Schools, repair workshops and small laboratories look at insects, solder joints and watch parts while both hands work on them. They need a binocular stereo microscope for the bench, with built-in light, that shows things upright and in depth. Opaque objects need light from above and thin ones from below, each alone or both together, and dimmable. The view must turn toward a second person and lock there. Pupils will use it, so changing the magnification may leave no loose parts.

It stands indoors, and what touches the sample is wiped with 70% ethanol. Customers already own 12 V adapters with 5.5 x 2.1 mm plugs, and cameras with 30.5 mm eyepiece barrels. We plan 10,000 a year.

We machine, assemble and align optics ourselves. Regular suppliers cast, forge, extrude, mould plastics and rubber, press and bend sheet, wind springs, cut gears, work glass, assemble electronics and finish surfaces.

| Need | Target or limit |
|---|---|
| Magnification | 20x and 40x |
| Field at 20x | at least 9 mm |
| Objective end to object | at least 60 mm |
| Object height in focus | 0 to 25 mm |
| Eye spacing | 56 to 70 mm |
| Correction of one eye | ±4 dioptres |
| Focus | no drift with a 300 g camera; at most 20 N at the knob's rim |
| Slides held | 76 x 26 x 1 mm |
| Eyepiece tubes | 30.5 mm, barrels up to 20 mm long |
| Power | 12 V, at most 4 W |
| Width x depth, tubes to the front | 170 x 260 mm |
| Height at highest focus | 400 mm |
| Mass | 2.5 kg |
| Cost to make | 90 euros |

**Design reasoning**

**What the figures ask for**

Focus must travel at least 25 mm, plus some overrun below the stage. The heaviest duty is holding the head still with a camera on it. I estimate the head at 0.95 kg and allow 15 N for all that moves with it, or 18 N with the camera. The head's centre lies about 108 mm ahead of the guide and the camera about 177 mm, so these two load the guide with 9.3 x 108 + 2.9 x 177 = 1,500 N mm.

**Two small light paths, not one large lens**

Depth needs two views of the object, and I set them 13 degrees apart. One shared front lens is the first option. Even at the 60 mm limit the two paths are 2 x 60 x sin 6.5° = 14 mm apart there, so with 8 mm openings it must be well corrected over 22 mm. It also needs a separate magnification changer behind it. Separate 8 mm achromats cost less, and the 90 euro aim decides for them. The price is alignment: each lens cell screws into a brass centring ring for focus, and two screws shift that ring against a spring until the images merge.

**Two powers in a quarter turn**

Exchanging eyepieces would leave loose parts, which the brief forbids. Two pairs of objectives therefore sit crosswise in a turned aluminium carrier, and 90 degrees changes the pair. The 2x lens has f = 62 mm and stands 93.5 mm from the object, so its image forms 1/(1/62 - 1/93.5) = 184 mm behind it, at 1.97x. The 4x pair has an added negative lens, so that both powers share one image plane.

A sprung 2.5 mm ball rests on one flank of a vee in a hardened steel ring and pushes the ring against a stop pin. The turret therefore stops without play.

**Upright image, adjustable eyes**

A half-penta prism tilts each path by 45 degrees. Level tubes would reach about 40 mm further forward and make the microscope some 273 mm deep, over the limit. Upright ones would make a seated user bend over.

Two crossed Porro prisms turn each image upright and set it √(13.3² + 14.7²) = 19.8 mm aside. If the prism housing turns about the incoming light, the eyepiece moves sideways and the path keeps its length. Sliding tubes would need moving prisms and a linkage. A swing of 40.5 degrees moves each eyepiece 13.6 mm. A 185 N wave spring holds the setting: 185 x 0.12 x (10.1 + 8.8) = 420 N mm, against at most (9.3 / 2 + 2.9) x 19.8 = 150 N mm of weight.

Both eyepieces are alike, with lenses of 40 and 60 mm focal length 1.2 mm apart. Together they give 1/(1/40 + 1/60 - 1.2/2400) = 24.3 mm, or 10.3x. A dioptre is then 24.3²/1000 = 0.59 mm of travel. The left tube moves 3 mm each way on a 1.5 mm pitch thread.

**A focus that stays put**

A sleeve on a round column needs a second guide to keep the head from swinging. A dovetail does both jobs. The brass slide is 60.5 mm long in a 51.5 mm guide, and at the top stop 33.5 mm stay engaged. There the guide's edges carry 1,500 / (2/3 x 33.5) = 67 N. A bronze gib takes up play, and three of its four screws stand beside the slide at either end of travel.

A 14-tooth, 0.5 module steel pinion moves the brass rack 22 mm a turn. At 40x the depth of field is about 0.24 mm (0.55 µm over an aperture of 0.048 squared). That is 4 degrees, or 1.2 mm at the rim of the 35 mm knob, so I leave out a separate fine drive.

Disc springs press a nylon washer on each knob's hub with 105 N. With a friction of 0.2 the two brakes hold 2 x 105 x 0.2 x 3.83 = 161 N mm, against 18 x 3.5 = 63 N mm of weight.

**Turning and locking the view**

The head's 64.92 mm spigot drops into a 65 mm ring. A thumbscrew clamps it in a groove with about 190 N, which holds 0.2 x 190 x (31 + 32.5) = 2,400 N mm. The turret's click needs about 250.

**Stage and light**

A 60 mm frosted glass plate spreads the light from below. Its ledge is sunk at the rear, so a finger there tips it up for cleaning. Two stainless clips press on the slide at points 26 mm apart, outside the field. The upper lamp rides with the head and stays aimed at the focal plane. Each LED runs at 100 mA from a plain current sink: 2 x 0.1 x 12 = 2.4 W. That is inside the limit, so a switching driver would only add cost.

**Castings, bar and strip**

Base, arm, holder, lamp housing, head body, prism housings, covers and turret shell are die-cast in A380 aluminium. They need draft, even walls and stock on the fits. Milling the base would start from a 4 kg block and leave about a tenth of it. In zinc, base and arm alone would add some 0.65 kg and break the mass limit.

Tubes, mount and carrier are turned from aluminium bar and anodised black; pivots, bushes and cells are turned brass. Clips, bottom plate, head floor and retainer are stamped. The focus and control knobs are moulded ABS, the eyecups EPDM rubber.

Optics, LEDs, switches, jack, screws, pins and the disc and wave springs are bought.

**Order of building**

Switches and arm go on the base. The slide with its rack and holder runs into the dovetail, then come the gib, pinion, brakes and knobs. Lamp, board and bottom plate follow. The turret is built into the mount, and the housings with their prisms onto the head body. The two halves are pinned and screwed together. The objectives are aligned before the turret shell covers them. Last come the head, thumbscrew, eyepieces, plate and clips.

**Check against the brief**

- Magnification: to be tested. The sums give 20x and about 39x.
- Field: met, 20 mm stop / 2 = 10 mm. The prism windows dim its rim.
- Objective end to object: met, 72 mm.
- Object height: met, 0 to 31 mm.
- Eye spacing: met, 51 to 78 mm.
- Eye correction: met, ±5 dioptres.
- Drift and knob force: to be tested. With about 47 N mm of slide friction, (161 + 63 + 47) / 17.5 = 15.5 N.
- Slides: met by layout; the clips' force is to be tested.
- Eyepiece tubes: met, 30.5 mm and 20.5 mm deep.
- Power: to be tested once the driver's circuit is worked out. I expect about 3 W in all, through a 5.5 x 2.1 mm jack.
- Light: not shown yet. Selector, dimmer and leads to both lamps are drawn, but the driver board is bare. Its circuit must be worked out to give either lamp or both, dimmed.
- Width and depth: met, 149 x 233 mm, and at most about 158 x 236 mm with both clips swung outward and the left eyepiece screwed out.
- Height: met, 329 + 27 = 356 mm at the top stop, and about 5 mm more with the eyepieces swung close together and the left one screwed out.
- Mass: met, 2.0 kg.
- Cost: not costed. Quotes and our own hours at 10,000 a year must be summed against the 90 euros before release. Small lenses, like eyepieces, castings and plain current sinks serve it.
- Ethanol: to be tested. The glass plate and stainless clips withstand it, but a slide's ends also lie on the painted deck.

Some weak spots stay open. The upper lamp hangs to 41 mm above the focal plane, 46 mm behind the axis. Other makers' eyepieces fit but may need refocusing; the buyer must name the cameras, so that we can check their focus. With the clamp loose, only the head's weight brakes its swivel. The focus has no slip clutch, so a forced knob loads the teeth at the stops, and the lower stop lies 11 mm past focus on the stage. The tooth load must be worked out, and a clutch added if the rack can't bear it. Nothing seals against liquid: we must ask the buyer about spills, and seal the plate's seat and the deck's openings if they count. The focus knob's thick rim corner may sink slightly in moulding.

design.py (build123d, millimetres) builds the pieces and their assembly, and ends with product, the parts list, where each made piece names the folder of its shop programs. Part 1 of 3:

FILE: design.py
"""Binocular stereo microscope, 20x and 40x, with LED light from above and below."""
from math import acos, atan2, cos, degrees, pi, radians, sin, tan

from build123d import *


SIDES = (1, -1)  # right, left
UP = (Align.CENTER, Align.CENTER, Align.MIN)
DOWN = (Align.CENTER, Align.CENTER, Align.MAX)
DRAFT, WALL, PRESS = 1, 2.5, 0.01  # a pin's hole is this share of its diameter too small
CLEAR = {2: 2.4, 2.5: 2.9, 3: 3.4, 4: 4.5}
PITCH = {1.6: 0.35, 2: 0.4, 2.5: 0.45, 3: 0.5, 4: 0.7}
FINE, FINER = 0.75, 0.5  # pitches of the threads on tubes, pivots and lens cells

# Base; the optical axis is x = y = 0
FOOT_D, FOOT_H, DECK_Z = 13, 5, 60
FEET = [(s * x, y) for x, y in ((41.5, -35.5), (64.5, 106.3)) for s in SIDES]
BASE_FRONT, BASE_REAR, REAR_FLAT, BASE_DRAFT = -58.5, 125, 25, 1.5
BASE_SIDE = [(49.8, -40.5), (70, 45), (74.5, 114)]
DECK_HALF, DOME_Y, DOME_FLAT, DOME_R, DOME_SLOPE = 48, 40, 51, 55, 27
SHOULDERS = [(-50, (42, 39), (49, 34), (54, 25)), (-15, (42, 54.5), (54, 46.5), (62, 31)), (20, (42, 58), (59, 50), (70, 33)),
             (70, (42, 57), (62, 51.5), (76, 35)), (130, (42, 54), (63, 50.5), (77, 35))]
STAGE_D, STAGE_T, STAGE_BEVEL, STAGE_SEAT, STAGE_HOLE, STAGE_RIM = 60, 2.9, 0.3, 60.4, 54, 66
TIP_ARC, TIP_W, TIP_DEPTH = (50, 130), 12, 1.7  # the ledge is sunk at the rear: pressed there, the plate lifts its front edge
TIP_R = (STAGE_SEAT - TIP_W) / 2 - 0.05
PAD_Z = 54  # underside of the pads below the deck
PLATE_T = 1
PLATE_SCREWS = [(s * x, y) for x, y in ((55, 0), (66.5, 88)) for s in SIDES]
POSTS = [(s * 29, 41.5) for s in SIDES]
BOARD_Y, BOARD_SIZE, BOARD_T, SPACER_H = 67.5, (84, 36), 1.6, 20
BOARD_SCREWS = [(s * 35, BOARD_Y) for s in SIDES]
BOARD_Z = PAD_Z - SPACER_H - BOARD_T
CONNECTORS = {"jack": (8, 13), "rocker": (-26, 13), "selector": (19, 13), "dimmer": (-16, 13), "upper": (-3, 13), "lower": (-3, -13)}  # first pins
PIN_PITCH = {"jack": 2.5, "rocker": 2, "selector": 2.5, "dimmer": 2, "upper": 2.54, "lower": 1.5}  # no two plugs have the same pitch and pin count
ROCKER_AT, ROCKER_CUT, ROCKER_TILT = (-27.5, 97.5), (13.1, 19.3), 12  # the 13 x 19.2 cut-out of a snap-in rocker, and its paint
ROCKER_PANEL, ROCKER_ROOM = 1.2, (17, 24)  # the deck is thinned for its barbs
# The rocker's sprung plunger rides on a see-saw contact blade, and throws it over as it passes the fulcrum
ROCKER_Z, ROCKER_HEEL, TRUNNION_D, TRUNNION_SPAN, STEM_D, STEM_L = 1, (6.5, -3), 1.2, 12, 4.4, 7
LEDGE_Z = ROCKER_Z + Vector(ROCKER_HEEL).rotate(Axis.Z, -ROCKER_TILT - 3).Y  # pressed past its click, the rocker lands on a ledge in the case
ROCKER_FLOOR, FULCRUM_Z, LUG_Y, SEESAW, SEESAW_TILT = -9.5, -8, 3.5, (4.8, 9, 0.5), 10
PLUNGER_R, PLUNGER_L, PLUNGER_STROKE = 1.4, 4, 0.6
PLUNGER_REACH = ((ROCKER_Z - FULCRUM_Z) * cos(radians(SEESAW_TILT)) - SEESAW[2] - PLUNGER_R) / cos(radians(ROCKER_TILT + SEESAW_TILT))
CRADLE_H = 0.6  # the blade is cranked up 45 degrees at each end, and the plunger comes to rest in that corner
CRADLE_HALF = PLUNGER_REACH * sin(radians(ROCKER_TILT + SEESAW_TILT)) - (ROCKER_Z - FULCRUM_Z) * sin(radians(SEESAW_TILT)) + PLUNGER_R * tan(pi / 8)
ROCKER_SPRING = dict(wire=0.45, outer=2.7, active_coils=6, free_length=6.2, fitted_length=5)
SELECTOR_AT, CLICKS, TICK_R, TICK_W, TICK_DEPTH = (33.5, 100.5), (-45, -15, 15, 45), (14, 17), 0.6, 0.3
REAR_X, REAR_Z, JACK_HOLE, CONTROL_HOLE = 44, 30, 8.2, 7.2
REAR_SLANT = atan2(BASE_REAR - BASE_SIDE[2][1], BASE_SIDE[2][0] - REAR_FLAT)
INLET, DIMMER = [Pos(s * REAR_X, BASE_REAR - (REAR_X - REAR_FLAT) * tan(REAR_SLANT), FOOT_H) * Rot(0, 0, -s * degrees(REAR_SLANT)) * Rot(BASE_DRAFT - 90, 0, 0)
                 * Pos(0, FOOT_H - REAR_Z) for s in SIDES]
WIRE_AT, WIRE_HOLE = (0, 105), 10
SELECTOR = Pos(*SELECTOR_AT, DECK_Z)
PEG = Pos(7.8, 0)  # a control's locating tab

# Stage clip: along y from its post, as (y, z)
CLIP_T, CLIP_W, CLIP_TIP, CLIP_R, CLIP_HOLE, CLIP_TOE = 0.5, 9, 3.6, 2, 4.3, 20
CLIP_TAIL, CLIP_KNEE, CLIP_REACH, CLIP_LIP = 14, 6, 47, 3
CLIP_ANGLES = (42, 3, 26)  # the step and the blade fall, the lip rises
POST_H, CLIP_SWINGS = 6, [(-125, 188), (-125, 215)]
CLIP_SPRING = dict(wire=0.8, outer=6.6, active_coils=3, free_length=8.5, fitted_length=POST_H - CLIP_T)

# Arm and focus drive, as (y, z)
ARM_HALF, ARM_BACK, ARM_TOP, GUIDE_Y, GUIDE_Z = 14.3, 123, 183.5, 87.5, 132
ARM_FRONT = [(83.5, DECK_Z), (94, 94), (97.3, GUIDE_Z + 0.2)]
ARM_NAPE = [(ARM_BACK, 118), (119, 153), (108, ARM_TOP + 0.4)]
ARM_SCREWS = [(s * 10.2, y) for y in (94, 115) for s in SIDES]
POCKET_HALF, POCKET_Z, POCKET_BACK = 7.5, (134.5, 179.5), [(118, 134.5), (113.5, 160), (106, 179.5)]
DOVE_HALF, DOVE_DEPTH, DOVE_ANGLE, DOVE_PLAY, DOVE_LAND = 11.2, 4, 60, 0.02, 0.2
GIB_BACK, GIB_T, GIB_M, GIB_DIMPLE = 11.7, 1.7, 2, 0.4  # the gib in the left flank takes up the slide's play and wear
SLIDE_Y, SLIDE_Z, SLIDE_BACK = GUIDE_Y - 0.2, 123, GUIDE_Y + DOVE_DEPTH
GIB_Y, GIB_Z, GIB_PITCH = GUIDE_Y + 2.1, 136, 14.5
GIB_SCREWS = [Pos((SLIDE_BACK - GIB_Y) / tan(radians(DOVE_ANGLE)) - GIB_BACK, GIB_Y, GIB_Z + k * GIB_PITCH) * Rot(0, -90, 0) for k in range(4)]
FOCUS, STOP_X, STOP_DEPTH, STOP_SINK = (-15, 27), (2, 7.8), 6.5, 0.3  # the stage is in focus at -4
SLIDE_SCREWS = [(s * 5.2, z) for z in (135, 163) for s in SIDES]
STOP_AT = (5.5, POCKET_Z[0] + 1.5 - FOCUS[0])
# The lamp's leads pass into the arm's hollow in a rigid sleeve, which stays below the pinion over the whole stroke
SLEEVE_AT, SLEEVE_D, SLEEVE_BORE, SLEEVE_L, SLEEVE_SLOT = (-4, 128.5), 3.5, 2.7, 22, 5.4
MODULE, TEETH, SHIFT, BACKLASH = 0.5, 14, 0.3, 0.04
PINION_Y, PINION_Z = 99.5, 163
PINION_W, SHAFT_D, KNURL_D, DISC_H, WASHER_T = 7, 5, 4.5, 1.2, 1
RACK_W, RACK_SLOT, RACK_Z, RACK_SCREWS, RACK_TAP = 6, 7, 131, (140, 157.5, 175), 3.6
RACK_TIP = PINION_Y - MODULE * (TEETH / 2 + SHIFT - 1)
RACK_Y, RACK_ROOM = RACK_TIP - RACK_W, RACK_TIP + 0.4
BUSH_D, BUSH_IN, BUSH_X, BUSH_THREAD, BUSH_L, BUSH_NECK = 9, 10, 14.05, 5.5, 9, 8.8
BUSH_SCREWS = [Pos(s * 10.3, PINION_Y, PINION_Z + BUSH_D / 2) for s in SIDES]  # from the arm's top they lock the bushes against the collars' torque
COLLAR_D, COLLAR_X, COLLAR_L, COLLAR_HOLE_Z, COLLAR_TURN = 13.5, 14.8, 15.3, 6.5, -115
COLLAR_M, COLLAR_BORE, COLLAR_CUP = 10, 10.5, 2.8  # unscrewed, a collar presses the brake in its cup against the knob's hub
KNOB_X, KNOB_D, KNOB_W, KNOB_RIBS, KNOB_HUB, KNOB_CAP, CAP_T = 30.5, 35, 10.5, 48, 5.5, 27.5, 0.5
HUB_D, HUB_BORE, KNOB_FILLET = 10, 4.45, 1.2
DIAL_SKIRT, DIAL_D, DIAL_H, DIAL_FLUTES, DIAL_CAP, DIAL_SHAFT, DIAL_FLAT, DIAL_LIFT = 23.5, 20, 14, 8, 13, 6, 1.5, 0.5
DIAL_SCREW = Pos(0, DIAL_D / 2, 8.6) * Rot(-90, 0, 0)

# Holder and upper lamp, as (y, z)
RING_D, RING_BORE, RING_Z, HEAD_Z, NECK_HALF, LEG_T = 71, 65, 184.5, 199, 14.3, 4.5
GUSSET = [(75.5, SLIDE_Z), (72, 165.5), (49.5, RING_Z)]
THUMB_Z, THUMB_BOSS, THUMB_M = 191.5, 39, 4
LAMP_TILT, LAMP_AT, LAMP_FACE, LAMP_M, LAMP_PITCH, LAMP_WALL = 38, (51.5, 132), 17, 16, 1, 5
LAMP_SCREWS = [(s * 4.2, 174) for s in SIDES]
LEG_Y, TONGUE_Y, TONGUE_Z = SLIDE_Y - LEG_T, GUSSET[2][0] + WALL, 168
LAMP = Pos(0, *LAMP_AT) * Rot(180 - LAMP_TILT, 0, 0)
BARREL_L, BARREL_D, BARREL_RIM, BARREL_RIBS, WINDOW_D = 24, 23, 25, 4, 18
LED_D, LED_SEAT, LED_SLOT = 14, 6, (15.6, 4, 1.5)  # the slot leads the wires under the star to its notches

# Head: z = 0 on the holder's ring
TOE, INCLINE, WORKING = 6.5, 45, 72  # half the stereo angle, slope of the tubes, working distance
HEAD_HALF, HEAD_NOSE, HEAD_CORNER, HEAD_R, HEAD_EAVE, HEAD_TOP, HEAD_LEAN, FACET_T = 39.5, -38.5, -32, 43, 7, 44, 21, 5
FLOOR_T, FLOOR_INSET, HEAD_RIM, HEAD_SCREW_R = 1, 1.3, 0.3, 26.5
HEAD_PINS, HEAD_PIN_DEPTH = [(s * 17.5, 21) for s in SIDES], 4
HEAD_SCREWS = [(x * HEAD_SCREW_R, y * HEAD_SCREW_R) for x, y in ((1, 0), (0, 1), (-1, 0), (0, -1))]
PIVOT_AT, PIVOT_M, PIVOT_D, PIVOT_BORE, LAND_D, LAND_SINK = (19.4, -16.6, 23.3), 16, 15.5, 12.5, 25, 0.7
BOSS_Z, SHIM_T, PIVOT_WAVE, NUT_M, NUT_D, NUT_H, NUT_SLOT = 9.5, 0.3, 0.95, 15, 19.5, 3, (2.5, 1.2)
SWING, PIN_R, PIN_D = (-1, 39.5), 16, 3
BAND_D, BAND_Z, GROOVE_R, WELL_D, WELL_Z = 63, -20.5, 31, 47, -3.8
FLANGE_D, FLANGE_BORE, FLANGE_H, CARRIER_D, CARRIER_Z, RETAINER_D, RETAINER_T = 46, 40, 6, 41, -48, 59.8, 1
SHELL_D, SHELL_Z, SHELL_GRIP, SHELL_CONE, SHELL_RIBS, RIB_DEPTH = 64.5, -63, 12, (59.5, 50.5), 160, 0.3
SHELL_FLOOR, SHELL_WINDOW, SHELL_SCREWS = 3, 23, [(x * 11.5, y * 11.5) for x in SIDES for y in SIDES]
OBJECT_Z = SHELL_Z - WORKING
# Each objective's cell screws into a centring ring, which sets its focus; two screws shift the ring on its seat against a spring
CELLS = {4: (75, 76, 119, 95), 2: (84, 92, 101.5, 99.5)}  # power: distances from the object to the cell's front, its lens, its back, and the ring's seat
CELL_D, CELL_BORE, CELL_M, CELL_HOLE, CELL_GRIP, OBJECTIVE_D = 9.3, 7.4, 10, 10.5, 1.5, 8
CENTRING_D, CENTRING_H, CENTRING_BORE, CENTRING_M, SPRING_HOLE = 12.5, 5, 13, 2.5, 3.2
CENTRING_R = (CENTRING_D - CENTRING_H * tan(radians(TOE))) / 2  # at half its height; its cone holds it up to the seat
SPOT_D, SPOT_Z = 4, 4.2  # a spot face squares the carrier's flank to each centring screw, so far from the ring
PAIRS = {4: (0, 180), 2: (90, 270)}
# The ball stays on one flank of its notch, and so holds the index ring against the stop pin without play
DETENT_AT, DETENT_Z, BALL_D, NOTCH_RAMP, NOTCH_DEPTH, NOTCH_R, NOTCH_OFF, NOTCH_H = -45, BAND_Z + FLANGE_H / 2, 2.5, 35, 1.05, 1.05, 0.3, 4.3
STOP_R, STOP_PIN, STOP_STEP, STOP_TURN, INDEX_R = 21.5, 2.5, 2.5, DETENT_AT + 180, FLANGE_D / 2 - 0.035
BALL_R = INDEX_R - NOTCH_DEPTH + BALL_D / 2 / cos(radians(NOTCH_RAMP)) + NOTCH_OFF * tan(radians(NOTCH_RAMP))
DETENT_SPRING = dict(wire=0.4, outer=2.4, active_coils=5, free_length=4.9, fitted_length=4)
PRISM_A, PRISM_W, PRISM_X, PRISM_Z, PRISM_NOSE, PRISM_ROOM, POCKET_R = 12, 12, 15.3, -7.8, -5.3, 9.5, 1.5
BEAMS, BEAM_D = [(s * 14.4, 0) for s in SIDES], 10

# Prism housing: z = 0 on the head's facet, the pivot at the origin; sections as (z, centre, radius, flat, its slant, lower and upper corner)
HOUSING = [(0.5, (4, 9.8), 25.9, 12.6, 14, 13, 19.5), (48, (3.2, 9.6), 27.7, 14.3, 8, 14, 19.5)]
HOUSING_WALL, HOUSING_FLOOR, COVER_T, COVER_BOSS = 2.2, 3, 2.5, (28, 3)
LAND_Z, COVER_Z = HOUSING[0][0], HOUSING[1][0]
HOUSING_LEVELS = [COVER_Z * k / 5 for k in range(1, 6)]
COVER_SCREWS = [(-11, 6.5), (12.5, -13.5), (26, 18.5)]
PORROS, PORRO_STEP, PORRO_TURN = (13.5, 15.5), (13.3, 14.7), 24.5  # widths, and how far each sets the light aside
PORRO_RIDGE, PORRO_R, SEAT_Z, SEAT_T, SEAT_RIM = 0.8, 3, 29.5, 1.2, 1.2
SEAT_WINDOWS = {(0, 0): 13, (PORRO_STEP[0], 0): 13, PORRO_STEP: 15}  # as wide as the prisms allow: they dim the field's rim a little
SEAT_SCREWS = [(24.3, 18), (24.3, -3.5), (2.3, 15)]  # along the Porro prisms
SEAT_OUTLINE = [(-8, -8), (1.5, -8), (3, -13.5), (10.5, -13.5), (11.5, -9.5), (22, -9.5), (27.5, -5.5), (27.5, 20), (22, 24), (4.5, 24), (-1.5, 15), (-1.5, 8), (-5, 8), (-8, 5)]
STRAP_T, STRAP_W, STRAP_TAIL, STRAP_KNEE, STRAP_REACH, STRAP_ANGLE, STRAP_R = 0.3, 5, 2.8, 3.5, 10.5, 7, 2
PORRO_SEATS = [Pos(PORRO_STEP[0] / 2, 0, SEAT_T), Pos(PORRO_STEP[0], PORRO_STEP[1] / 2) * Rot(0, 0, 90) * Rot(180, 0, 0)]
STRAPS = [at * Pos(0, -STRAP_REACH, width - PORRO_RIDGE + (STRAP_REACH - STRAP_KNEE) * tan(radians(STRAP_ANGLE))) * Rot(0, 0, 90)
          for at, width in zip((PORRO_SEATS[0], PORRO_SEATS[1] * Rot(0, 0, 180)), PORROS)]
TUBE_AT = tuple(Vector(PORRO_STEP).rotate(Axis.Z, PORRO_TURN))[:2]

# Tubes and eyepieces; the tubes take 30.5 mm stereo eyepieces with barrels to 20 long, and the maker's own are parfocal in them
TUBE_M, TUBE_D, TUBE_NECK, TUBE_STEP, TUBE_L, TUBE_BORE, EYEPIECE_FIT = 24, 33.6, 33, 32, 39.5, 20.5, 30.5
TUBE_DEPTH, DIOPTER_NECK, DIOPTER_L = 20.5, 32.1, 12.5
DIOPTER_M, DIOPTER_PITCH, DIOPTER, DIOPTER_TOP, BEAD_D, BEAD_H = 28, 1.5, 3, 19.5, 34.7, 0.8
GRIP_D, GRIP_Z, GRIP_SCREW_Z, GRIP_LIP = 38.5, 12.6, 23.5, 0.6
GRIP_M, GRIP_PITCH, GRIP_FIT, GRIP_SEAT, GRIP_STOP_Z = 36.5, 0.5, 35, 26, DIOPTER_TOP - BEAD_H - DIOPTER
EYEPIECE_D, EYEPIECE_IN, EYEPIECE_H, EYE_D, LENS_D, FIELD_M, FIELD_D, KEEP_R, KEEP_Z = 32.4, 14, 16.5, 17, 25, 27, 20, 14.5, 3
LENS_Z, LENS_CLEAR, FIELD_Z = (-1.5, 1, 7, 15), 11.6, -21.6  # edges of the field lens and of the eye lens; their focal plane
NOSE_R, NOSE_HOLE_Z, FIELD_BACK = 11.7, -17, -13  # the field stop reaches down into the tube
CUP_D, CUP_Z, CUP_RIM, CUP_STRETCH = 36.6, 10.5, (23.5, 26, 32.5), 0.5


def slope(angle):
    return tan(radians(angle))


def profile(*points):
    """A lathe profile of (r, z); a third number breaks that corner by so much."""
    out = []
    for before, p, after in zip((points[-1], *points), points, (*points[1:], points[0])):
        here = Vector(*p[:2])
        out += [tuple(here + (Vector(*q[:2]) - here).normalized() * p[2])[:2] for q in (before, after)] if len(p) > 2 else [p]
    return out


def spigot(d, pitch, length):
    """A male thread that hangs below z = 0, with its chamfer and its relief."""
    root = d / 2 - 0.7 * pitch
    return [(root, -length), (d / 2, 0.7 * pitch - length), (d / 2, -2 * pitch), (root, -2 * pitch), (root, 0)]


STAGE = profile((0, 0), (STAGE_D / 2, 0, STAGE_BEVEL), (STAGE_D / 2, STAGE_T, STAGE_BEVEL), (0, STAGE_T))
MOUNT = profile((FLANGE_D / 2, BAND_Z, 0.3), (BAND_D / 2, BAND_Z, 0.3), (BAND_D / 2, RING_Z - HEAD_Z), (RING_BORE / 2 - 0.04, RING_Z - HEAD_Z, 0.5),
                (RING_BORE / 2 - 0.04, THUMB_Z - HEAD_Z - 2.2), (GROOVE_R, THUMB_Z - HEAD_Z - 2.2), (GROOVE_R, THUMB_Z - HEAD_Z + 2.2),
                (RING_BORE / 2 - 0.04, THUMB_Z - HEAD_Z + 2.2), (RING_BORE / 2 - 0.04, 0, 0.3), (WELL_D / 2, 0, 0.3), (WELL_D / 2, WELL_Z),
                (0, WELL_Z), (0, BAND_Z + FLANGE_H), (FLANGE_D / 2, BAND_Z + FLANGE_H))
CARRIER_TOP = BAND_Z + FLANGE_H - 0.06
CARRIER = profile((0, CARRIER_Z), (CARRIER_D / 2, CARRIER_Z, 0.5), (CARRIER_D / 2, BAND_Z), (FLANGE_BORE / 2 + 0.02, BAND_Z), (FLANGE_BORE / 2 + 0.02, CARRIER_TOP, 0.3), (0, CARRIER_TOP))
INDEX_RING = profile((FLANGE_BORE / 2, BAND_Z), (INDEX_R, BAND_Z, 0.3), (INDEX_R, CARRIER_TOP, 0.3), (FLANGE_BORE / 2, CARRIER_TOP))
SHELL_TOP = BAND_Z - 0.3
CELL_SEAT = OBJECTIVE_D / 2 + 0.025
CELL_THREAD = {power: (seat - CENTRING_H - 1.5, seat + 2) for power, (*_, seat) in CELLS.items()}
CELL = {power: profile((CELL_SEAT, front), (CELL_D / 2, front, 0.2), (CELL_D / 2, low), (CELL_M / 2, low + 0.35), (CELL_M / 2, high - 0.35), (CELL_D / 2, high),
                       *([(CELL_D / 2, back, 0.2), (CELL_SEAT, back), (CELL_SEAT, back - 3), (CELL_BORE / 2, back - 3)] if power == 4 else [(CELL_BORE / 2, back)]),
                       (CELL_BORE / 2, glass + 3), (CELL_SEAT, glass + 3)) for power, (front, glass, back, _) in CELLS.items() for low, high in [CELL_THREAD[power]]}
CELL_SPRINGS = {power: dict(wire=0.5, outer=3, active_coils=9, free_length=round(gap + 2.5, 1), fitted_length=gap) for power, (*_, seat) in CELLS.items()
                for gap in [2 * ((seat - CENTRING_H / 2) * sin(radians(TOE)) - CENTRING_R * cos(radians(TOE)))]}
CENTRING = profile((CELL_M / 2, -CENTRING_H), (2 * CENTRING_R - CENTRING_D / 2, -CENTRING_H), (CENTRING_D / 2, 0), (CELL_M / 2, 0))
NUT_Z = BOSS_Z + SHIM_T + PIVOT_WAVE
PIVOT_TOP = NUT_Z + NUT_H
PIVOT = profile((PIVOT_BORE / 2, -FACET_T), *[(r, z - LAND_SINK) for r, z in spigot(PIVOT_M, FINER, FACET_T - LAND_SINK)], (LAND_D / 2 - 0.02, -LAND_SINK),
                (LAND_D / 2 - 0.02, LAND_Z), (PIVOT_D / 2 - 0.015, LAND_Z), (PIVOT_D / 2 - 0.015, NUT_Z - 0.5),
                *[(r, NUT_Z - 0.5 - z) for r, z in spigot(NUT_M, FINER, NUT_H + 0.5)[::-1]], (PIVOT_BORE / 2, PIVOT_TOP))
PIVOT_HOLES = [(s * 10, 0) for s in SIDES]
PIVOT_NUT = profile((NUT_M / 2, 0), (NUT_D / 2, 0), (NUT_D / 2, NUT_H, 0.3), (NUT_M / 2, NUT_H))
TUBE_FOOT = [(TUBE_BORE / 2, -5.5), *spigot(TUBE_M, FINE, 5.5), (TUBE_D / 2, 0, 0.2)]
TUBE_MOUTH = [(TUBE_NECK / 2, TUBE_L, 0.2), (EYEPIECE_FIT / 2, TUBE_L, 0.3), (EYEPIECE_FIT / 2, TUBE_L - TUBE_DEPTH)]
FIXED_TUBE = profile(*TUBE_FOOT, (TUBE_D / 2, TUBE_STEP - 0.3), (TUBE_NECK / 2, TUBE_STEP), *TUBE_MOUTH, (14, TUBE_L - TUBE_DEPTH), (14, 2), (TUBE_BORE / 2, 2))
DIOPTER_Z, NECK_Z = DIOPTER_TOP + DIOPTER, TUBE_L - TUBE_DEPTH - 1
THREAD_TOP = NECK_Z - DIOPTER - 0.5
DIOPTER_BASE = profile(*TUBE_FOOT, (TUBE_D / 2, DIOPTER_TOP - BEAD_H), (BEAD_D / 2, DIOPTER_TOP - BEAD_H), (BEAD_D / 2, DIOPTER_TOP), (DIOPTER_NECK / 2 + 0.05, DIOPTER_TOP),
                       (DIOPTER_NECK / 2 + 0.05, THREAD_TOP), (DIOPTER_M / 2, THREAD_TOP), (DIOPTER_M / 2, 6), (DIOPTER_M / 2 + 0.3, 6), (DIOPTER_M / 2 + 0.3, 2), (TUBE_BORE / 2, 2))
DIOPTER_TUBE = profile((NOSE_R + 0.3, NECK_Z - DIOPTER_L), *[(r, z + NECK_Z) for r, z in spigot(DIOPTER_M, DIOPTER_PITCH, DIOPTER_L)], (DIOPTER_NECK / 2, NECK_Z, 0.3),
                       (DIOPTER_NECK / 2, DIOPTER_Z), (GRIP_FIT / 2, DIOPTER_Z, 0.2),
                       (GRIP_FIT / 2, GRIP_SEAT, 0.2), (TUBE_NECK / 2, GRIP_SEAT), *TUBE_MOUTH, (NOSE_R + 0.3, TUBE_L - TUBE_DEPTH))
GRIP = profile((GRIP_M / 2, GRIP_Z), (GRIP_D / 2, GRIP_Z, 0.2), (GRIP_D / 2, 27.5), (18.2, 29.5), (18.2, 32), (17, 34), (TUBE_NECK / 2 + 0.025, 34),
               (TUBE_NECK / 2 + 0.025, GRIP_SEAT), (GRIP_FIT / 2 + 0.1, GRIP_SEAT), (GRIP_FIT / 2 + 0.1, GRIP_Z + 5), (GRIP_M / 2 + 0.1, GRIP_Z + 5),
               (GRIP_M / 2 + 0.1, GRIP_Z + 3.5), (GRIP_M / 2, GRIP_Z + 3.5))
STOP_RING = profile((TUBE_D / 2 + 0.2, GRIP_Z - GRIP_STOP_Z), *spigot(GRIP_M, GRIP_PITCH, GRIP_STOP_Z - GRIP_Z), (GRIP_D / 2, 0), (GRIP_D / 2, GRIP_LIP, 0.2), (TUBE_D / 2 + 0.2, GRIP_LIP))
FIT_R, LENS_R = EYEPIECE_FIT / 2 - 0.025, LENS_D / 2 + 0.025
EYEPIECE = profile((FIELD_M / 2, -EYEPIECE_IN), (FIT_R, -EYEPIECE_IN, 0.5), (FIT_R, -KEEP_Z - 1.2), (KEEP_R, -KEEP_Z - 1.2), (KEEP_R, 1.2 - KEEP_Z), (FIT_R, 1.2 - KEEP_Z), (FIT_R, 0),
                   (EYEPIECE_D / 2, 0, 0.2), (EYEPIECE_D / 2, EYEPIECE_H, 0.5), (EYE_D / 2 + 1.2, EYEPIECE_H), (EYE_D / 2 + 1.2, EYEPIECE_H - 0.7), (EYE_D / 2, EYEPIECE_H - 0.7),
                   (EYE_D / 2, LENS_Z[3]), (LENS_R, LENS_Z[3]), (LENS_R, -5), (FIELD_M / 2 + 0.2, -5), (FIELD_M / 2 + 0.2, -7), (FIELD_M / 2, -7))
LENS_SPACER = profile((LENS_CLEAR, 0), (LENS_D / 2 - 0.025, 0), (LENS_D / 2 - 0.025, LENS_Z[2] - LENS_Z[1]), (LENS_CLEAR, LENS_Z[2] - LENS_Z[1]))
FIELD_STOP = profile((FIELD_D / 2, FIELD_Z), (NOSE_R, FIELD_Z, 0.3), (NOSE_R, FIELD_BACK), (FIELD_M / 2, FIELD_BACK, 0.5), (FIELD_M / 2, -8, 0.5), (LENS_D / 2 - 0.1, -8),
                     (LENS_D / 2 - 0.1, LENS_Z[0]), (LENS_CLEAR, LENS_Z[0]), (LENS_CLEAR, -8), (10.6, FIELD_BACK), (10.6, FIELD_Z + 1), (FIELD_D / 2, FIELD_Z + 0.3))
BUSH = profile((SHAFT_D / 2, -BUSH_IN), (BUSH_D / 2, -BUSH_IN, 0.3), (BUSH_D / 2, 0), (COLLAR_M / 2, 0), (COLLAR_M / 2, BUSH_THREAD - 0.6), (BUSH_NECK / 2, BUSH_THREAD),
               (BUSH_NECK / 2, BUSH_L, 0.3), (SHAFT_D / 2, BUSH_L))
COLLAR = profile((COLLAR_M / 2, 0), (COLLAR_D / 2, 0, 0.3), (COLLAR_D / 2, COLLAR_L, 0.4), (5.1, COLLAR_L), (5.1, COLLAR_L - COLLAR_CUP), (2.65, COLLAR_L - COLLAR_CUP),
                 (2.65, COLLAR_BORE), ((COLLAR_M - FINE) / 2, COLLAR_BORE), ((COLLAR_M - FINE) / 2, BUSH_L), (COLLAR_M / 2, BUSH_L))
SHAFT_END, SHAFT_R, PINION_R = KNOB_X + KNOB_HUB, SHAFT_D / 2 - 0.02, MODULE * (TEETH / 2 + SHIFT + 1)
HALF_SHAFT = [(PINION_R, PINION_W / 2), (SHAFT_R, PINION_W / 2), (SHAFT_R, KNOB_X - 0.3), (KNURL_D / 2, KNOB_X - 0.3), (KNURL_D / 2, SHAFT_END, 0.3), (0, SHAFT_END)]
SHAFT = profile(*[(r, -z, *edge) for r, z, *edge in HALF_SHAFT[::-1]], *HALF_SHAFT)  # both ends are knurled for the knobs
HUB = profile((HUB_BORE / 2, 0), (HUB_D / 2, 0), (HUB_D / 2, KNOB_HUB, 0.4), (HUB_BORE / 2, KNOB_HUB))  # knurled outside
THUMB_L, THUMB_D, THUMB_H = 9.5, 10, 6
THUMBSCREW = profile((0, -THUMB_L), *spigot(THUMB_M, PITCH[THUMB_M], THUMB_L), (THUMB_D / 2, 0, 0.5), (THUMB_D / 2, THUMB_H, 0.5), (0, THUMB_H))
BARREL = profile((3, -LAMP_WALL - 1), *spigot(LAMP_M, LAMP_PITCH, LAMP_WALL + 1), (BARREL_D / 2, 0, 0.3),
                 *[p for k in range(BARREL_RIBS) for z in [4 + 3.6 * k] for p in ((BARREL_D / 2, z), (10.2, z), (10.2, z + 1.5), (BARREL_D / 2, z + 1.5))],
                 (BARREL_D / 2, BARREL_L - 3), (BARREL_RIM / 2, BARREL_L - 2), (BARREL_RIM / 2, BARREL_L, 0.4), (WINDOW_D / 2 + 0.05, BARREL_L), (WINDOW_D / 2 + 0.05, BARREL_L - 3),
                 (8.4, BARREL_L - 3), (8.4, LED_SEAT), (3, LED_SEAT))


def turn(points, mode=Mode.ADD):
    """Revolves a profile of (r, z) in the part in hand."""
    with BuildSketch(Plane.XZ) as section:
        Polygon(*points, align=None)
    revolve(section.sketch, Axis.Z, mode=mode)


def turned(points):
    with BuildPart() as part:
        turn(points)
    return part.part


def drill(places, d, depth, tap=None, tap_depth=None):
    """Drills down from each place, as seen along its z; a tapped hole stands at its major diameter."""
    with Locations(*places):
        Cylinder(d / 2, depth, align=DOWN, mode=Mode.SUBTRACT)
        with Locations(Pos(0, 0, -depth) * Rot(180, 0, 0)):
            Cone(d / 2, 0, 0.3 * d, align=UP, mode=Mode.SUBTRACT)
        if tap:
            Cylinder(tap / 2, tap_depth, align=DOWN, mode=Mode.SUBTRACT)


def tapped(places, m, depth):
    drill(places, m - PITCH[m], depth + 1.6 * PITCH[m], m, depth)


def through(places, d, depth):
    with Locations(*places):
        Cylinder(d / 2, depth, align=DOWN, mode=Mode.SUBTRACT)


def above(points, z):
    return [Pos(x, y, z) for x, y in points]


def below(points, z):
    return [Pos(x, y, z) * Rot(180, 0, 0) for x, y in points]


def ahead(points, y):
    return [Pos(x, y, z) * Rot(90, 0, 0) for x, z in points]


def radial(angle, r, z):
    return Rot(0, 0, angle) * Pos(r, 0, z) * Rot(0, 90, 0)


def posts(points, z, height, d, toward, reach, web=None, draft=DRAFT):
    """Drafted screw bosses that end at z, each tied by a web to the wall that lies away from toward."""
    with BuildPart() as part:
        for x, y in points:
            with BuildSketch(Plane.XY.offset(z)) as section:
                with Locations(Pos(x, y) * Rot(0, 0, degrees(atan2(y - toward[1], x - toward[0])))):
                    if web:
                        Circle(d / 2)
                        Rectangle(reach, web, align=(Align.MIN, Align.CENTER))
                    else:
                        SlotCenterPoint((reach / 2, 0), (reach, 0), d)
            extrude(section.sketch, height, taper=-draft)
    return part.part


def flutes(d, count, depth):
    """A straight-ribbed outline."""
    with BuildSketch() as ribs:
        Polygon(*[tuple(Vector(d / 2 - depth * (k % 3 == 2), 0).rotate(Axis.Z, (k // 3 + (-0.15, 0.15, 0.5)[k % 3]) * 360 / count))[:2] for k in range(3 * count)], align=None)
    return ribs.sketch


def flatted(d, flat):
    """A shaft's section with one flat, toward +y."""
    with BuildSketch() as section:
        Circle(d / 2)
        with Locations((0, flat)):
            Rectangle(d, d, align=(Align.CENTER, Align.MIN), mode=Mode.SUBTRACT)
    return section.sketch


def disc(d, t):
    with BuildPart() as part:
        Cylinder(d / 2, t, align=UP)
    return part.part


def ring(d, bore, t):
    return turned([(bore / 2, 0), (d / 2, 0), (d / 2, t), (bore / 2, t)])


# ---- Stand

def base_plan(inset):
    (x0, y0), (x1, y1), (x2, y2) = BASE_SIDE
    with BuildSketch() as plan:
        with BuildLine():
            ThreePointArc((-x0, y0), (0, BASE_FRONT), (x0, y0))
            for s in SIDES:
                ThreePointArc((s * x0, y0), (s * x1, y1), (s * x2, y2))
            Polyline((x2, y2), (REAR_FLAT, BASE_REAR), (-REAR_FLAT, BASE_REAR), (-x2, y2))
        make_face()
        for y, radius in ((BASE_REAR, 60), (y2, 7), (y0, 5.5)):
            fillet([v for v in plan.vertices() if abs(v.Y - y) < 0.01], radius)
        if inset:
            offset(amount=-inset)
    return plan.sketch


def base_body(inset):
    """The base's outer form, or with inset the room in it: a deck that falls to the front, between two round shoulders."""
    with BuildPart() as walls:
        extrude(Pos(0, 0, FOOT_H) * base_plan(inset), DECK_Z - FOOT_H - inset, dir=(0, 0, 1), taper=BASE_DRAFT)
    with BuildPart() as shoulder:
        for y, *arc in SHOULDERS:
            (x0, z0), middle, (x2, z2) = [(x - inset * dx, z - inset * dz) for (x, z), (dx, dz) in zip(arc, ((0.2, 1.1), (0.65, 0.9), (1, 0.4)))]
            with BuildSketch(Plane.XZ.offset(-y)):
                with BuildLine():
                    ThreePointArc((x0, z0), middle, (x2, z2))
                    Polyline((x2, z2), (x2, 0), (x0, 0), (x0, z0))
                make_face()
        loft()
        add(walls.part, mode=Mode.INTERSECT)
        if not inset:
            fillet([e for e in shoulder.edges() if e.bounding_box().min.Z > 10 and e.center().X > x0 + 0.5], 3)
    with BuildPart() as body:
        with BuildSketch(Plane.YZ) as dome:
            with BuildLine():
                bow = CenterArc((DOME_Y - DOME_FLAT, DECK_Z - DOME_R), DOME_R - inset, 90, DOME_SLOPE)
                end = bow @ 1 + (bow % 1) * 50
                Polyline(bow @ 1, end, (end.X, 0), (DOME_Y, 0), (DOME_Y, DECK_Z - inset), bow @ 0)
            make_face()
        revolve(dome.sketch.rotate(Axis((0, DOME_Y, 0), (0, 0, 1)), -90), Axis((0, DOME_Y, 0), (0, 0, 1)), 180)
        with Locations((0, DOME_Y, 0)):
            Box(2 * DOME_FLAT, 100, DECK_Z - inset, align=(Align.CENTER, Align.MIN, Align.MIN))
        for s in SIDES:
            split(bisect_by=Plane((s * (DECK_HALF - inset), 0, DECK_Z), z_dir=(-s, 0, -slope(4))))
        add(walls.part, mode=Mode.INTERSECT)
        if not inset:
            fillet([e for e in body.edges() if e.bounding_box().min.Z > 30 and (abs(e.center().X) > 1 or abs(e.center().Y) > 50)], 2)
        add([shoulder.part, shoulder.part.mirror(Plane.YZ)])
    return body.part


def make_base(cast=False):
    with BuildPart() as room:
        add(base_body(WALL))
        with Locations((0, 0, PAD_Z)):
            Cone(STAGE_RIM / 2, STAGE_RIM / 2 + 1, 5, align=UP, mode=Mode.SUBTRACT)
        with Locations(*above(POSTS + BOARD_SCREWS, PAD_Z)):
            Cone(4.5, 5, 5, align=UP, mode=Mode.SUBTRACT)
        with BuildSketch(Plane.XY.offset(PAD_Z)):  # pad and ribs under the arm
            with Locations((0, 104)):
                RectangleRounded(32, 30, 3)
            with Locations(*[(s * 12, 80) for s in SIDES]):
                Rectangle(2.5, 110)
        extrude(amount=5, taper=-3, mode=Mode.SUBTRACT)
        add(posts(PLATE_SCREWS, FOOT_H + PLATE_T, 50, 6, (0, 50), 8, draft=0.6), mode=Mode.SUBTRACT)
        add(posts(FEET, FOOT_H + PLATE_T, 50, 5, (0, 50), 14, web=2, draft=0.6), mode=Mode.SUBTRACT)  # these carry the plate above its feet
    with BuildPart() as base:
        add(base_body(0))
        turn([(0, 49), (STAGE_RIM / 2 + 2.5, 49), (STAGE_RIM / 2, DECK_Z), (0, DECK_Z)])
        add(room.part, mode=Mode.SUBTRACT)
        with BuildSketch(Plane.XY.offset(DECK_Z - WALL)):
            with Locations(ROCKER_AT):
                RectangleRounded(*ROCKER_ROOM, 2)
        extrude(amount=WALL - ROCKER_PANEL, taper=10, mode=Mode.SUBTRACT)
        with Locations((0, 0, DECK_Z)):
            Cone(STAGE_HOLE / 2 - 0.3, STAGE_HOLE / 2, DECK_Z - PAD_Z, align=DOWN, mode=Mode.SUBTRACT)
        with Locations((*ROCKER_AT, DECK_Z)):
            Box(*ROCKER_CUT, WALL, align=DOWN, mode=Mode.SUBTRACT)
        with BuildSketch(Plane.XY.offset(DECK_Z)):
            with Locations(*[Pos(*SELECTOR_AT) * Rot(0, 0, a - 90) * Pos(sum(TICK_R) / 2, 0) for a in CLICKS]):
                Rectangle(TICK_R[1] - TICK_R[0], TICK_W)
        extrude(amount=-TICK_DEPTH, mode=Mode.SUBTRACT)
        if not cast:
            through([Pos(0, 0, DECK_Z)], STAGE_SEAT, STAGE_T)
            with BuildSketch(Plane.XY.offset(DECK_Z - STAGE_T)):
                SlotArc(Edge.make_circle(TIP_R, start_angle=TIP_ARC[0], end_angle=TIP_ARC[1]), TIP_W)
            extrude(amount=-TIP_DEPTH, mode=Mode.SUBTRACT)
            for points, d in ((POSTS, 3), (ARM_SCREWS + BOARD_SCREWS, CLEAR[4]), ([SELECTOR_AT], CONTROL_HOLE), ([WIRE_AT], WIRE_HOLE)):
                through(above(points, DECK_Z), d, DECK_Z - PAD_Z)
            with Locations(*above(BOARD_SCREWS, DECK_Z)):
                Cone(2, 3.9, 1.9, align=DOWN, mode=Mode.SUBTRACT)
            tapped(below(PLATE_SCREWS, FOOT_H + PLATE_T), 3, 8)
            for at, d in ((INLET, JACK_HOLE), (DIMMER, CONTROL_HOLE)):
                through([at * Pos(0, 0, 1)], d, WALL + 2)
            through([at * PEG * Pos(0, 0, 1) for at in (SELECTOR, DIMMER)], 3, WALL + 2)
    return base.part


def make_bottom_plate():
    with BuildPart() as plate:
        extrude(base_plan(WALL + 0.4), PLATE_T, dir=(0, 0, 1))
        through(above(PLATE_SCREWS, PLATE_T), CLEAR[3], PLATE_T)
    return plate.part


def make_stage_plate():
    return turned(STAGE)


def clip_path():
    """The middle of the clip's strip, from its tail to its lip."""
    step, blade, lip = map(slope, CLIP_ANGLES)
    top, toe = POST_H - CLIP_T / 2, CLIP_T / 2 - 0.02
    knee = (top - toe - blade * (CLIP_REACH - CLIP_KNEE)) / (step - blade)
    return [(CLIP_TAIL, top), (-CLIP_KNEE, top), (-CLIP_KNEE - knee, top - step * knee), (-CLIP_REACH, toe), (-CLIP_REACH - CLIP_LIP, toe + lip * CLIP_LIP)]


def clip_plan(knee, tip):
    with BuildSketch() as plan:
        Polygon((CLIP_W / 2, CLIP_TAIL), (-CLIP_W / 2, CLIP_TAIL), (-CLIP_W / 2, knee), (-CLIP_TIP / 2, tip), (CLIP_TIP / 2, tip), (CLIP_W / 2, knee), align=None)
        fillet(plan.vertices().group_by(Axis.Y)[-1], CLIP_W / 2 - 0.5)
        fillet(plan.vertices().group_by(Axis.Y)[0], CLIP_TIP / 2 - 0.3)
        Circle(CLIP_HOLE / 2, mode=Mode.SUBTRACT)
    return plan.sketch


def make_stage_clip():
    path = clip_path()
    with BuildPart() as clip:
        with BuildSketch(Plane.YZ):
            with BuildLine():
                FilletPolyline(*path, radius=CLIP_R + CLIP_T / 2)
                offset(amount=CLIP_T / 2)
            make_face()
        extrude(amount=CLIP_W, both=True)
        extrude(clip_plan(path[2][0] - 3, path[-1][0]), 2 * POST_H, both=True, mode=Mode.INTERSECT)
    return clip.part


def make_spring(sizes):
    return ring(sizes["outer"], sizes["outer"] - 2 * sizes["wire"], sizes["fitted_length"])


def arm_outline():
    with BuildSketch(Plane.YZ) as side:
        with BuildLine():
            ThreePointArc(*ARM_FRONT)
            Polyline(ARM_FRONT[2], (GUIDE_Y, GUIDE_Z + 0.4), (GUIDE_Y, ARM_TOP), ARM_NAPE[2])
            ThreePointArc(*ARM_NAPE[::-1])
            Polyline(ARM_NAPE[0], (ARM_BACK, DECK_Z), ARM_FRONT[0])
        make_face()
    return side.sketch


def arm_hollow():
    (y0, z0), (y1, z1), (y2, _), top = *ARM_FRONT, POCKET_Z[0] + 1.5
    with BuildPart() as hollow:
        with BuildSketch(Plane.YZ):
            with BuildLine():
                ThreePointArc((y0 + 3.2, z0), (y1 + 3.2, z1), (y2 + 5, top))
                Polyline((y2 + 5, top), (POCKET_BACK[0][0] - 1.5, top), (ARM_BACK - 3, z0), (y0 + 3.2, z0))
            make_face()
        extrude(amount=ARM_HALF, both=True)
        with BuildSketch(Plane.XY.offset(DECK_Z)) as section:
            with Locations((0, 104.5)):  # a cross that leaves a screw boss in each corner
                Rectangle(2 * ARM_HALF - 7, 14.6)
                Rectangle(14, 46)
            fillet([v for v in section.vertices() if abs(v.X) < 8 and abs(v.Y - 104.5) < 8], 2)
        extrude(section.sketch, top - DECK_Z, taper=DRAFT, mode=Mode.INTERSECT)
    return hollow.part


def arm_pocket():
    with BuildPart() as pocket:
        with BuildSketch(Plane.YZ):
            Polygon((GUIDE_Y - 1, POCKET_Z[0]), *POCKET_BACK, (GUIDE_Y - 1, POCKET_Z[1]), align=None)
        extrude(amount=POCKET_HALF, both=True)
        with BuildSketch(Plane.XZ.offset(-SLIDE_BACK + 5)):
            with Locations((0, sum(POCKET_Z) / 2)):
                RectangleRounded(2 * POCKET_HALF, POCKET_Z[1] - POCKET_Z[0] - 0.4, 1)
        extrude(amount=-35, taper=DRAFT, mode=Mode.INTERSECT)
    return pocket.part


def dovetail(right, left, front, back=SLIDE_BACK):
    """A section between two 60 degree flanks, which meet the guide's floor at x = right and x = -left."""
    lean = lambda y: (SLIDE_BACK - y) / slope(DOVE_ANGLE)
    return [(right - lean(back), back), (lean(back) - left, back), (lean(front) - left, front), (right - lean(front), front)]


SLIDE_HALVES = (DOVE_HALF - DOVE_PLAY, GIB_BACK - GIB_T - DOVE_PLAY)
GIB = [(x - shift, y) for shift, flank in ((GIB_T, (1, 2)), (0, (2, 1))) for k in flank for x, y in [dovetail(0, GIB_BACK - GIB_T, GUIDE_Y + 0.1, SLIDE_BACK - 0.1)[k]]]


def make_arm(cast=False):
    with BuildPart() as arm:
        extrude(arm_outline(), ARM_HALF, both=True)
        for s in SIDES:
            split(bisect_by=Plane((s * ARM_HALF, ARM_BACK + 1, 0), z_dir=(-s, slope(0.7), 0)))
        add([arm_hollow(), arm_pocket()], mode=Mode.SUBTRACT)
        with BuildSketch(Plane.XZ.offset(1 - GUIDE_Y)):  # the wire sleeve's slot, behind the holder
            with Locations((SLEEVE_AT[0], SLEEVE_AT[1] + FOCUS[0])):
                SlotCenterPoint((0, 14), (0, 0), SLEEVE_SLOT)
        extrude(amount=-17, taper=1.5, mode=Mode.SUBTRACT)
        if not cast:
            with BuildSketch(Plane.XY.offset(GUIDE_Z)):
                Polygon(*dovetail(DOVE_HALF, GIB_BACK, GUIDE_Y - 1), align=None)
                with Locations((0, GUIDE_Y)):
                    Rectangle(RACK_SLOT, RACK_ROOM - GUIDE_Y, align=(Align.CENTER, Align.MIN))
            extrude(amount=60, mode=Mode.SUBTRACT)
            with BuildSketch(Plane.XZ.offset(-GUIDE_Y)):  # the stop faces are milled
                with Locations((sum(STOP_X) / 2, sum(POCKET_Z) / 2)):
                    RectangleRounded(STOP_X[1] - STOP_X[0], POCKET_Z[1] - POCKET_Z[0], 2)
            extrude(amount=-STOP_DEPTH, mode=Mode.SUBTRACT)
            through([Pos(ARM_HALF, PINION_Y, PINION_Z) * Rot(0, 90, 0)], BUSH_D - 0.03, 2 * ARM_HALF)
            through([at * Pos(0, 0, 4) for at in GIB_SCREWS], GIB_M, 5)
            through([at * Pos(0, 0, 16.5) for at in BUSH_SCREWS], 3, 17.5)
            tapped(below(ARM_SCREWS, DECK_Z), 4, 10)
    return arm.part


def make_slide():
    with BuildPart() as slide:
        with BuildSketch(Plane.XY.offset(SLIDE_Z)):
            Polygon(*dovetail(*SLIDE_HALVES, SLIDE_Y), align=None)
            with Locations(((SLIDE_HALVES[0] - SLIDE_HALVES[1]) / 2, SLIDE_BACK)):
                Rectangle(sum(SLIDE_HALVES) - 2 * DOVE_LAND, 20, mode=Mode.INTERSECT)
            with Locations((0, SLIDE_BACK)):
                Rectangle(RACK_W + 0.1, 2 * (SLIDE_BACK - RACK_Y), mode=Mode.SUBTRACT)
        extrude(amount=ARM_TOP - SLIDE_Z)
        through(ahead([*SLIDE_SCREWS, STOP_AT], SLIDE_Y), 3, 6)
        through(ahead([SLEEVE_AT], SLIDE_Y), SLEEVE_D - 0.05, 6)
        through(ahead([(0, z) for z in RACK_SCREWS], SLIDE_Y), CLEAR[2], 6)
    return slide.part


def make_gib():
    with BuildPart() as gib:
        with BuildSketch(Plane.XY.offset(GUIDE_Z)):
            Polygon(*GIB, align=None)
        extrude(amount=ARM_TOP - GUIDE_Z, dir=(0, 0, 1))
        drill([at * Pos(0, 0, 1) for at in GIB_SCREWS], GIB_M, 1 + GIB_DIMPLE)
    return gib.part


def make_rack():
    step, flank = pi * MODULE, MODULE * slope(20)
    gap = step / 4 + BACKLASH / 2
    first, last = int((RACK_Z + 1 - PINION_Z) / step), int((ARM_TOP - 1 - PINION_Z) / step)
    with BuildPart() as rack:
        with Locations((0, RACK_Y, RACK_Z)):
            Box(RACK_W, RACK_W, ARM_TOP - RACK_Z, align=(Align.CENTER, Align.MIN, Align.MIN))
        with BuildSketch(Plane.YZ):
            with Locations(*[(RACK_TIP, PINION_Z + k * step) for k in range(first, last + 1)]):
                Polygon((0, gap + flank), (-2.25 * MODULE, gap - 1.25 * flank), (-2.25 * MODULE, 1.25 * flank - gap), (0, -gap - flank), align=None)
        extrude(amount=RACK_W, both=True, mode=Mode.SUBTRACT)
        tapped(ahead([(0, z) for z in RACK_SCREWS], RACK_Y), 2, RACK_TAP)
    return rack.part

def make_pinion_shaft():
    pitch_r = MODULE * TEETH / 2
    base_r, root_r = pitch_r * cos(radians(20)), PINION_R - 2.25 * MODULE
    involute = lambda r: tan(acos(base_r / r)) - acos(base_r / r)
    half = lambda r: degrees((MODULE * (pi / 2 + 2 * SHIFT * slope(20)) - BACKLASH) / (2 * pitch_r) + involute(pitch_r) - involute(max(r, base_r)))
    at = lambda r, a: Vector(r, 0).rotate(Axis.Z, a)
    with BuildPart() as shaft:
        turn(SHAFT)
        with BuildSketch() as gap:
            with BuildLine():
                for s in SIDES:
                    flank = ThreePointArc(*[at(r, s * (180 / TEETH - half(r))) for r in (base_r, (base_r + PINION_R) / 2, PINION_R + 0.05)])
                    Polyline((root_r, 0), at(root_r, s * (180 / TEETH - half(root_r))), flank @ 0)
                    Line(flank @ 1, (PINION_R + 1, 0))
            make_face()
        with BuildSketch():
            with PolarLocations(0, TEETH):
                add(gap.sketch)
        extrude(amount=PINION_W / 2, both=True, mode=Mode.SUBTRACT)
        tapped([Rot(0, a, 0) * Pos(0, 0, SHAFT_END) for a in (0, 180)], 2.5, 5.5)
    return shaft.part


def make_shaft_bush():
    return turned(BUSH)


def make_tension_collar():
    with BuildPart() as collar:
        turn(COLLAR)
        through([radial(a, COLLAR_D / 2, COLLAR_HOLE_Z) for a in (0, 180)], 2, 3)  # for the lock screw and for a pin spanner
    return collar.part


def make_focus_knob():
    with BuildPart() as knob:
        loft([flutes(KNOB_D, KNOB_RIBS, 0.5), Pos(0, 0, KNOB_W) * flutes(KNOB_D - 0.5, KNOB_RIBS, 0.5)])
        with BuildSketch(Plane.XZ) as hollows:
            Polygon((KNOB_D / 2 - 1.6, KNOB_W), (KNOB_D / 2, KNOB_W - 1.6), (KNOB_D / 2, KNOB_W), align=None)
            Polygon((7.5, 0), (KNOB_D / 2 - 2.2, 0), (KNOB_D / 2 - 2.4, KNOB_W - 2.7), (7.7, KNOB_W - 2.7), align=None)
            Polygon((0, KNOB_HUB + 2), (5, KNOB_HUB + 2), (5.1, KNOB_W - CAP_T), (KNOB_CAP / 2 + 0.1, KNOB_W - CAP_T), (KNOB_CAP / 2 + 0.1, KNOB_W), (0, KNOB_W), align=None)
            fillet([v for v in hollows.vertices() if v.X > 0 and KNOB_HUB < v.Y < KNOB_W - 2], KNOB_FILLET)  # where rim and boss meet the web
        revolve(axis=Axis.Z, mode=Mode.SUBTRACT)
        Cone(HUB_D / 2 - 0.01, HUB_D / 2 - 0.062, KNOB_HUB, align=UP, mode=Mode.SUBTRACT)  # the hub's knurl bites into this seat
        through([Pos(0, 0, KNOB_W)], CLEAR[2.5], KNOB_W)
    return knob.part


def make_knob_hub():
    return turned(HUB)


def make_control_knob(cast=False):
    r, top = DIAL_D / 2, DIAL_H
    with BuildPart() as knob:
        turn([(0, 5.5), (4.6, 5.5), (4.8, top - 2.3), (r - 3.1, top - 2.3), (r - 2.7, 3), (DIAL_SKIRT / 2 - 2, 0), (DIAL_SKIRT / 2, 0), (DIAL_SKIRT / 2 - 0.1, 2.5), (r, 4.5),
              (r - 0.4, top - 0.8), (r - 1.4, top), (DIAL_CAP / 2 + 0.1, top), (DIAL_CAP / 2 + 0.1, top - CAP_T), (0, top - CAP_T)])
        with Locations((0, 0, 4.5)):
            with PolarLocations(r + 3, DIAL_FLUTES, 180 / DIAL_FLUTES):
                Cone(3.7, 4.1, top, align=UP, mode=Mode.SUBTRACT)
        with BuildSketch(Plane.YZ):  # pointer
            Polygon((-DIAL_CAP / 2 - 0.7, top - 0.3), (1.5 - r, top - 0.3), (0.7 - r, top - 1), (0.3 - r, 4.4), (0.3 - DIAL_SKIRT / 2, 2.3), (-DIAL_SKIRT, 2.3),
                    (-DIAL_SKIRT, top), (-DIAL_CAP / 2 - 0.7, top), align=None)
        extrude(amount=0.4, both=True, mode=Mode.SUBTRACT)
        with Locations((0, 5.8, 5.5)):  # boss for the set screw
            Cone(2.6, 2.8, top - 7.8, align=UP)
        extrude(flatted(DIAL_SHAFT + 0.15, DIAL_FLAT + 0.08), top - 2.3, mode=Mode.SUBTRACT)
        if not cast:
            through([DIAL_SCREW], 3, r - DIAL_FLAT)
    return knob.part


def make_holder(cast=False):
    with BuildPart() as channel:
        with BuildSketch(Plane.YZ):
            Polygon((37.3, 100), (LEG_Y + 0.1, 100), (LEG_Y - 0.8, ARM_TOP - 2), (40, HEAD_Z - 4.4), (38.8, HEAD_Z - 5.5), align=None)
        extrude(amount=NECK_HALF, both=True)
        for s in SIDES:
            split(bisect_by=Plane((s * (NECK_HALF - 4), 0, HEAD_Z), z_dir=(-s, 0, -slope(0.6))))
    with BuildPart() as holder:
        with BuildSketch(Plane.YZ):
            Polygon((25, RING_Z), *GUSSET[::-1], (SLIDE_Y + 0.3 * cast, SLIDE_Z), (SLIDE_Y + cast, ARM_TOP - 0.3 * cast), (RING_D / 2, HEAD_Z), (25, HEAD_Z), align=None)
        extrude(amount=NECK_HALF, both=True)
        for s in SIDES:
            split(bisect_by=Plane((s * NECK_HALF, 0, HEAD_Z), z_dir=(-s, 0, slope(0.6))))
        add(channel.part, mode=Mode.SUBTRACT)
        with BuildSketch(Plane.XY.offset(TONGUE_Z)):  # the lamp housing is screwed to this tongue
            with Locations((0, TONGUE_Y)):
                Rectangle(15, 5, align=(Align.CENTER, Align.MIN))
        extrude(amount=24, taper=-DRAFT)
        with BuildSketch(Plane.XY.offset(HEAD_Z)):
            Circle(RING_D / 2)
            with Locations((-THUMB_BOSS, 0)):
                RectangleRounded(10, 9, 1.5, align=(Align.MIN, Align.CENTER))
        extrude(amount=RING_Z - HEAD_Z, taper=DRAFT)
        with Locations((0, 0, HEAD_Z)):
            Cone(RING_BORE / 2 - 0.4, RING_BORE / 2 - 0.8, HEAD_Z - RING_Z, align=DOWN, mode=Mode.SUBTRACT)
        if not cast:
            through([Pos(0, 0, HEAD_Z)], RING_BORE, HEAD_Z - RING_Z)
            through([radial(180, THUMB_BOSS, THUMB_Z)], THUMB_M, 10)
            through(ahead(LAMP_SCREWS, TONGUE_Y - 1), 3, 7)
            through(ahead([*SLIDE_SCREWS, SLEEVE_AT], LEG_Y - 2), 6, 2)
            through(ahead([STOP_AT], LEG_Y - 2), 6, 2 + STOP_SINK)
            through(ahead([*SLIDE_SCREWS, STOP_AT], LEG_Y - 2), CLEAR[3], LEG_T + 2)
            through(ahead([SLEEVE_AT], LEG_Y - 2), SLEEVE_D + 0.4, LEG_T + 2)
            through(ahead([(0, z) for z in RACK_SCREWS], SLIDE_Y - 2), 4.5, 2)
    return holder.part


def on_lamp(across, back):
    return tuple((LAMP * Pos(0, across, -back)).position)[1:]


def lamp_rim():
    """The lamp housing's open edge, which lies against the holder; the notch at its heel leans 5 degrees, for the die to shut on."""
    (leg_y, _), (knee_y, knee_z), (front, top) = GUSSET
    return [on_lamp(-LAMP_FACE, 0), on_lamp(-LAMP_FACE, 8), (leg_y - 0.6, 128.3), (knee_y - 0.2, knee_z - 0.1), (front, top - 0.3)]
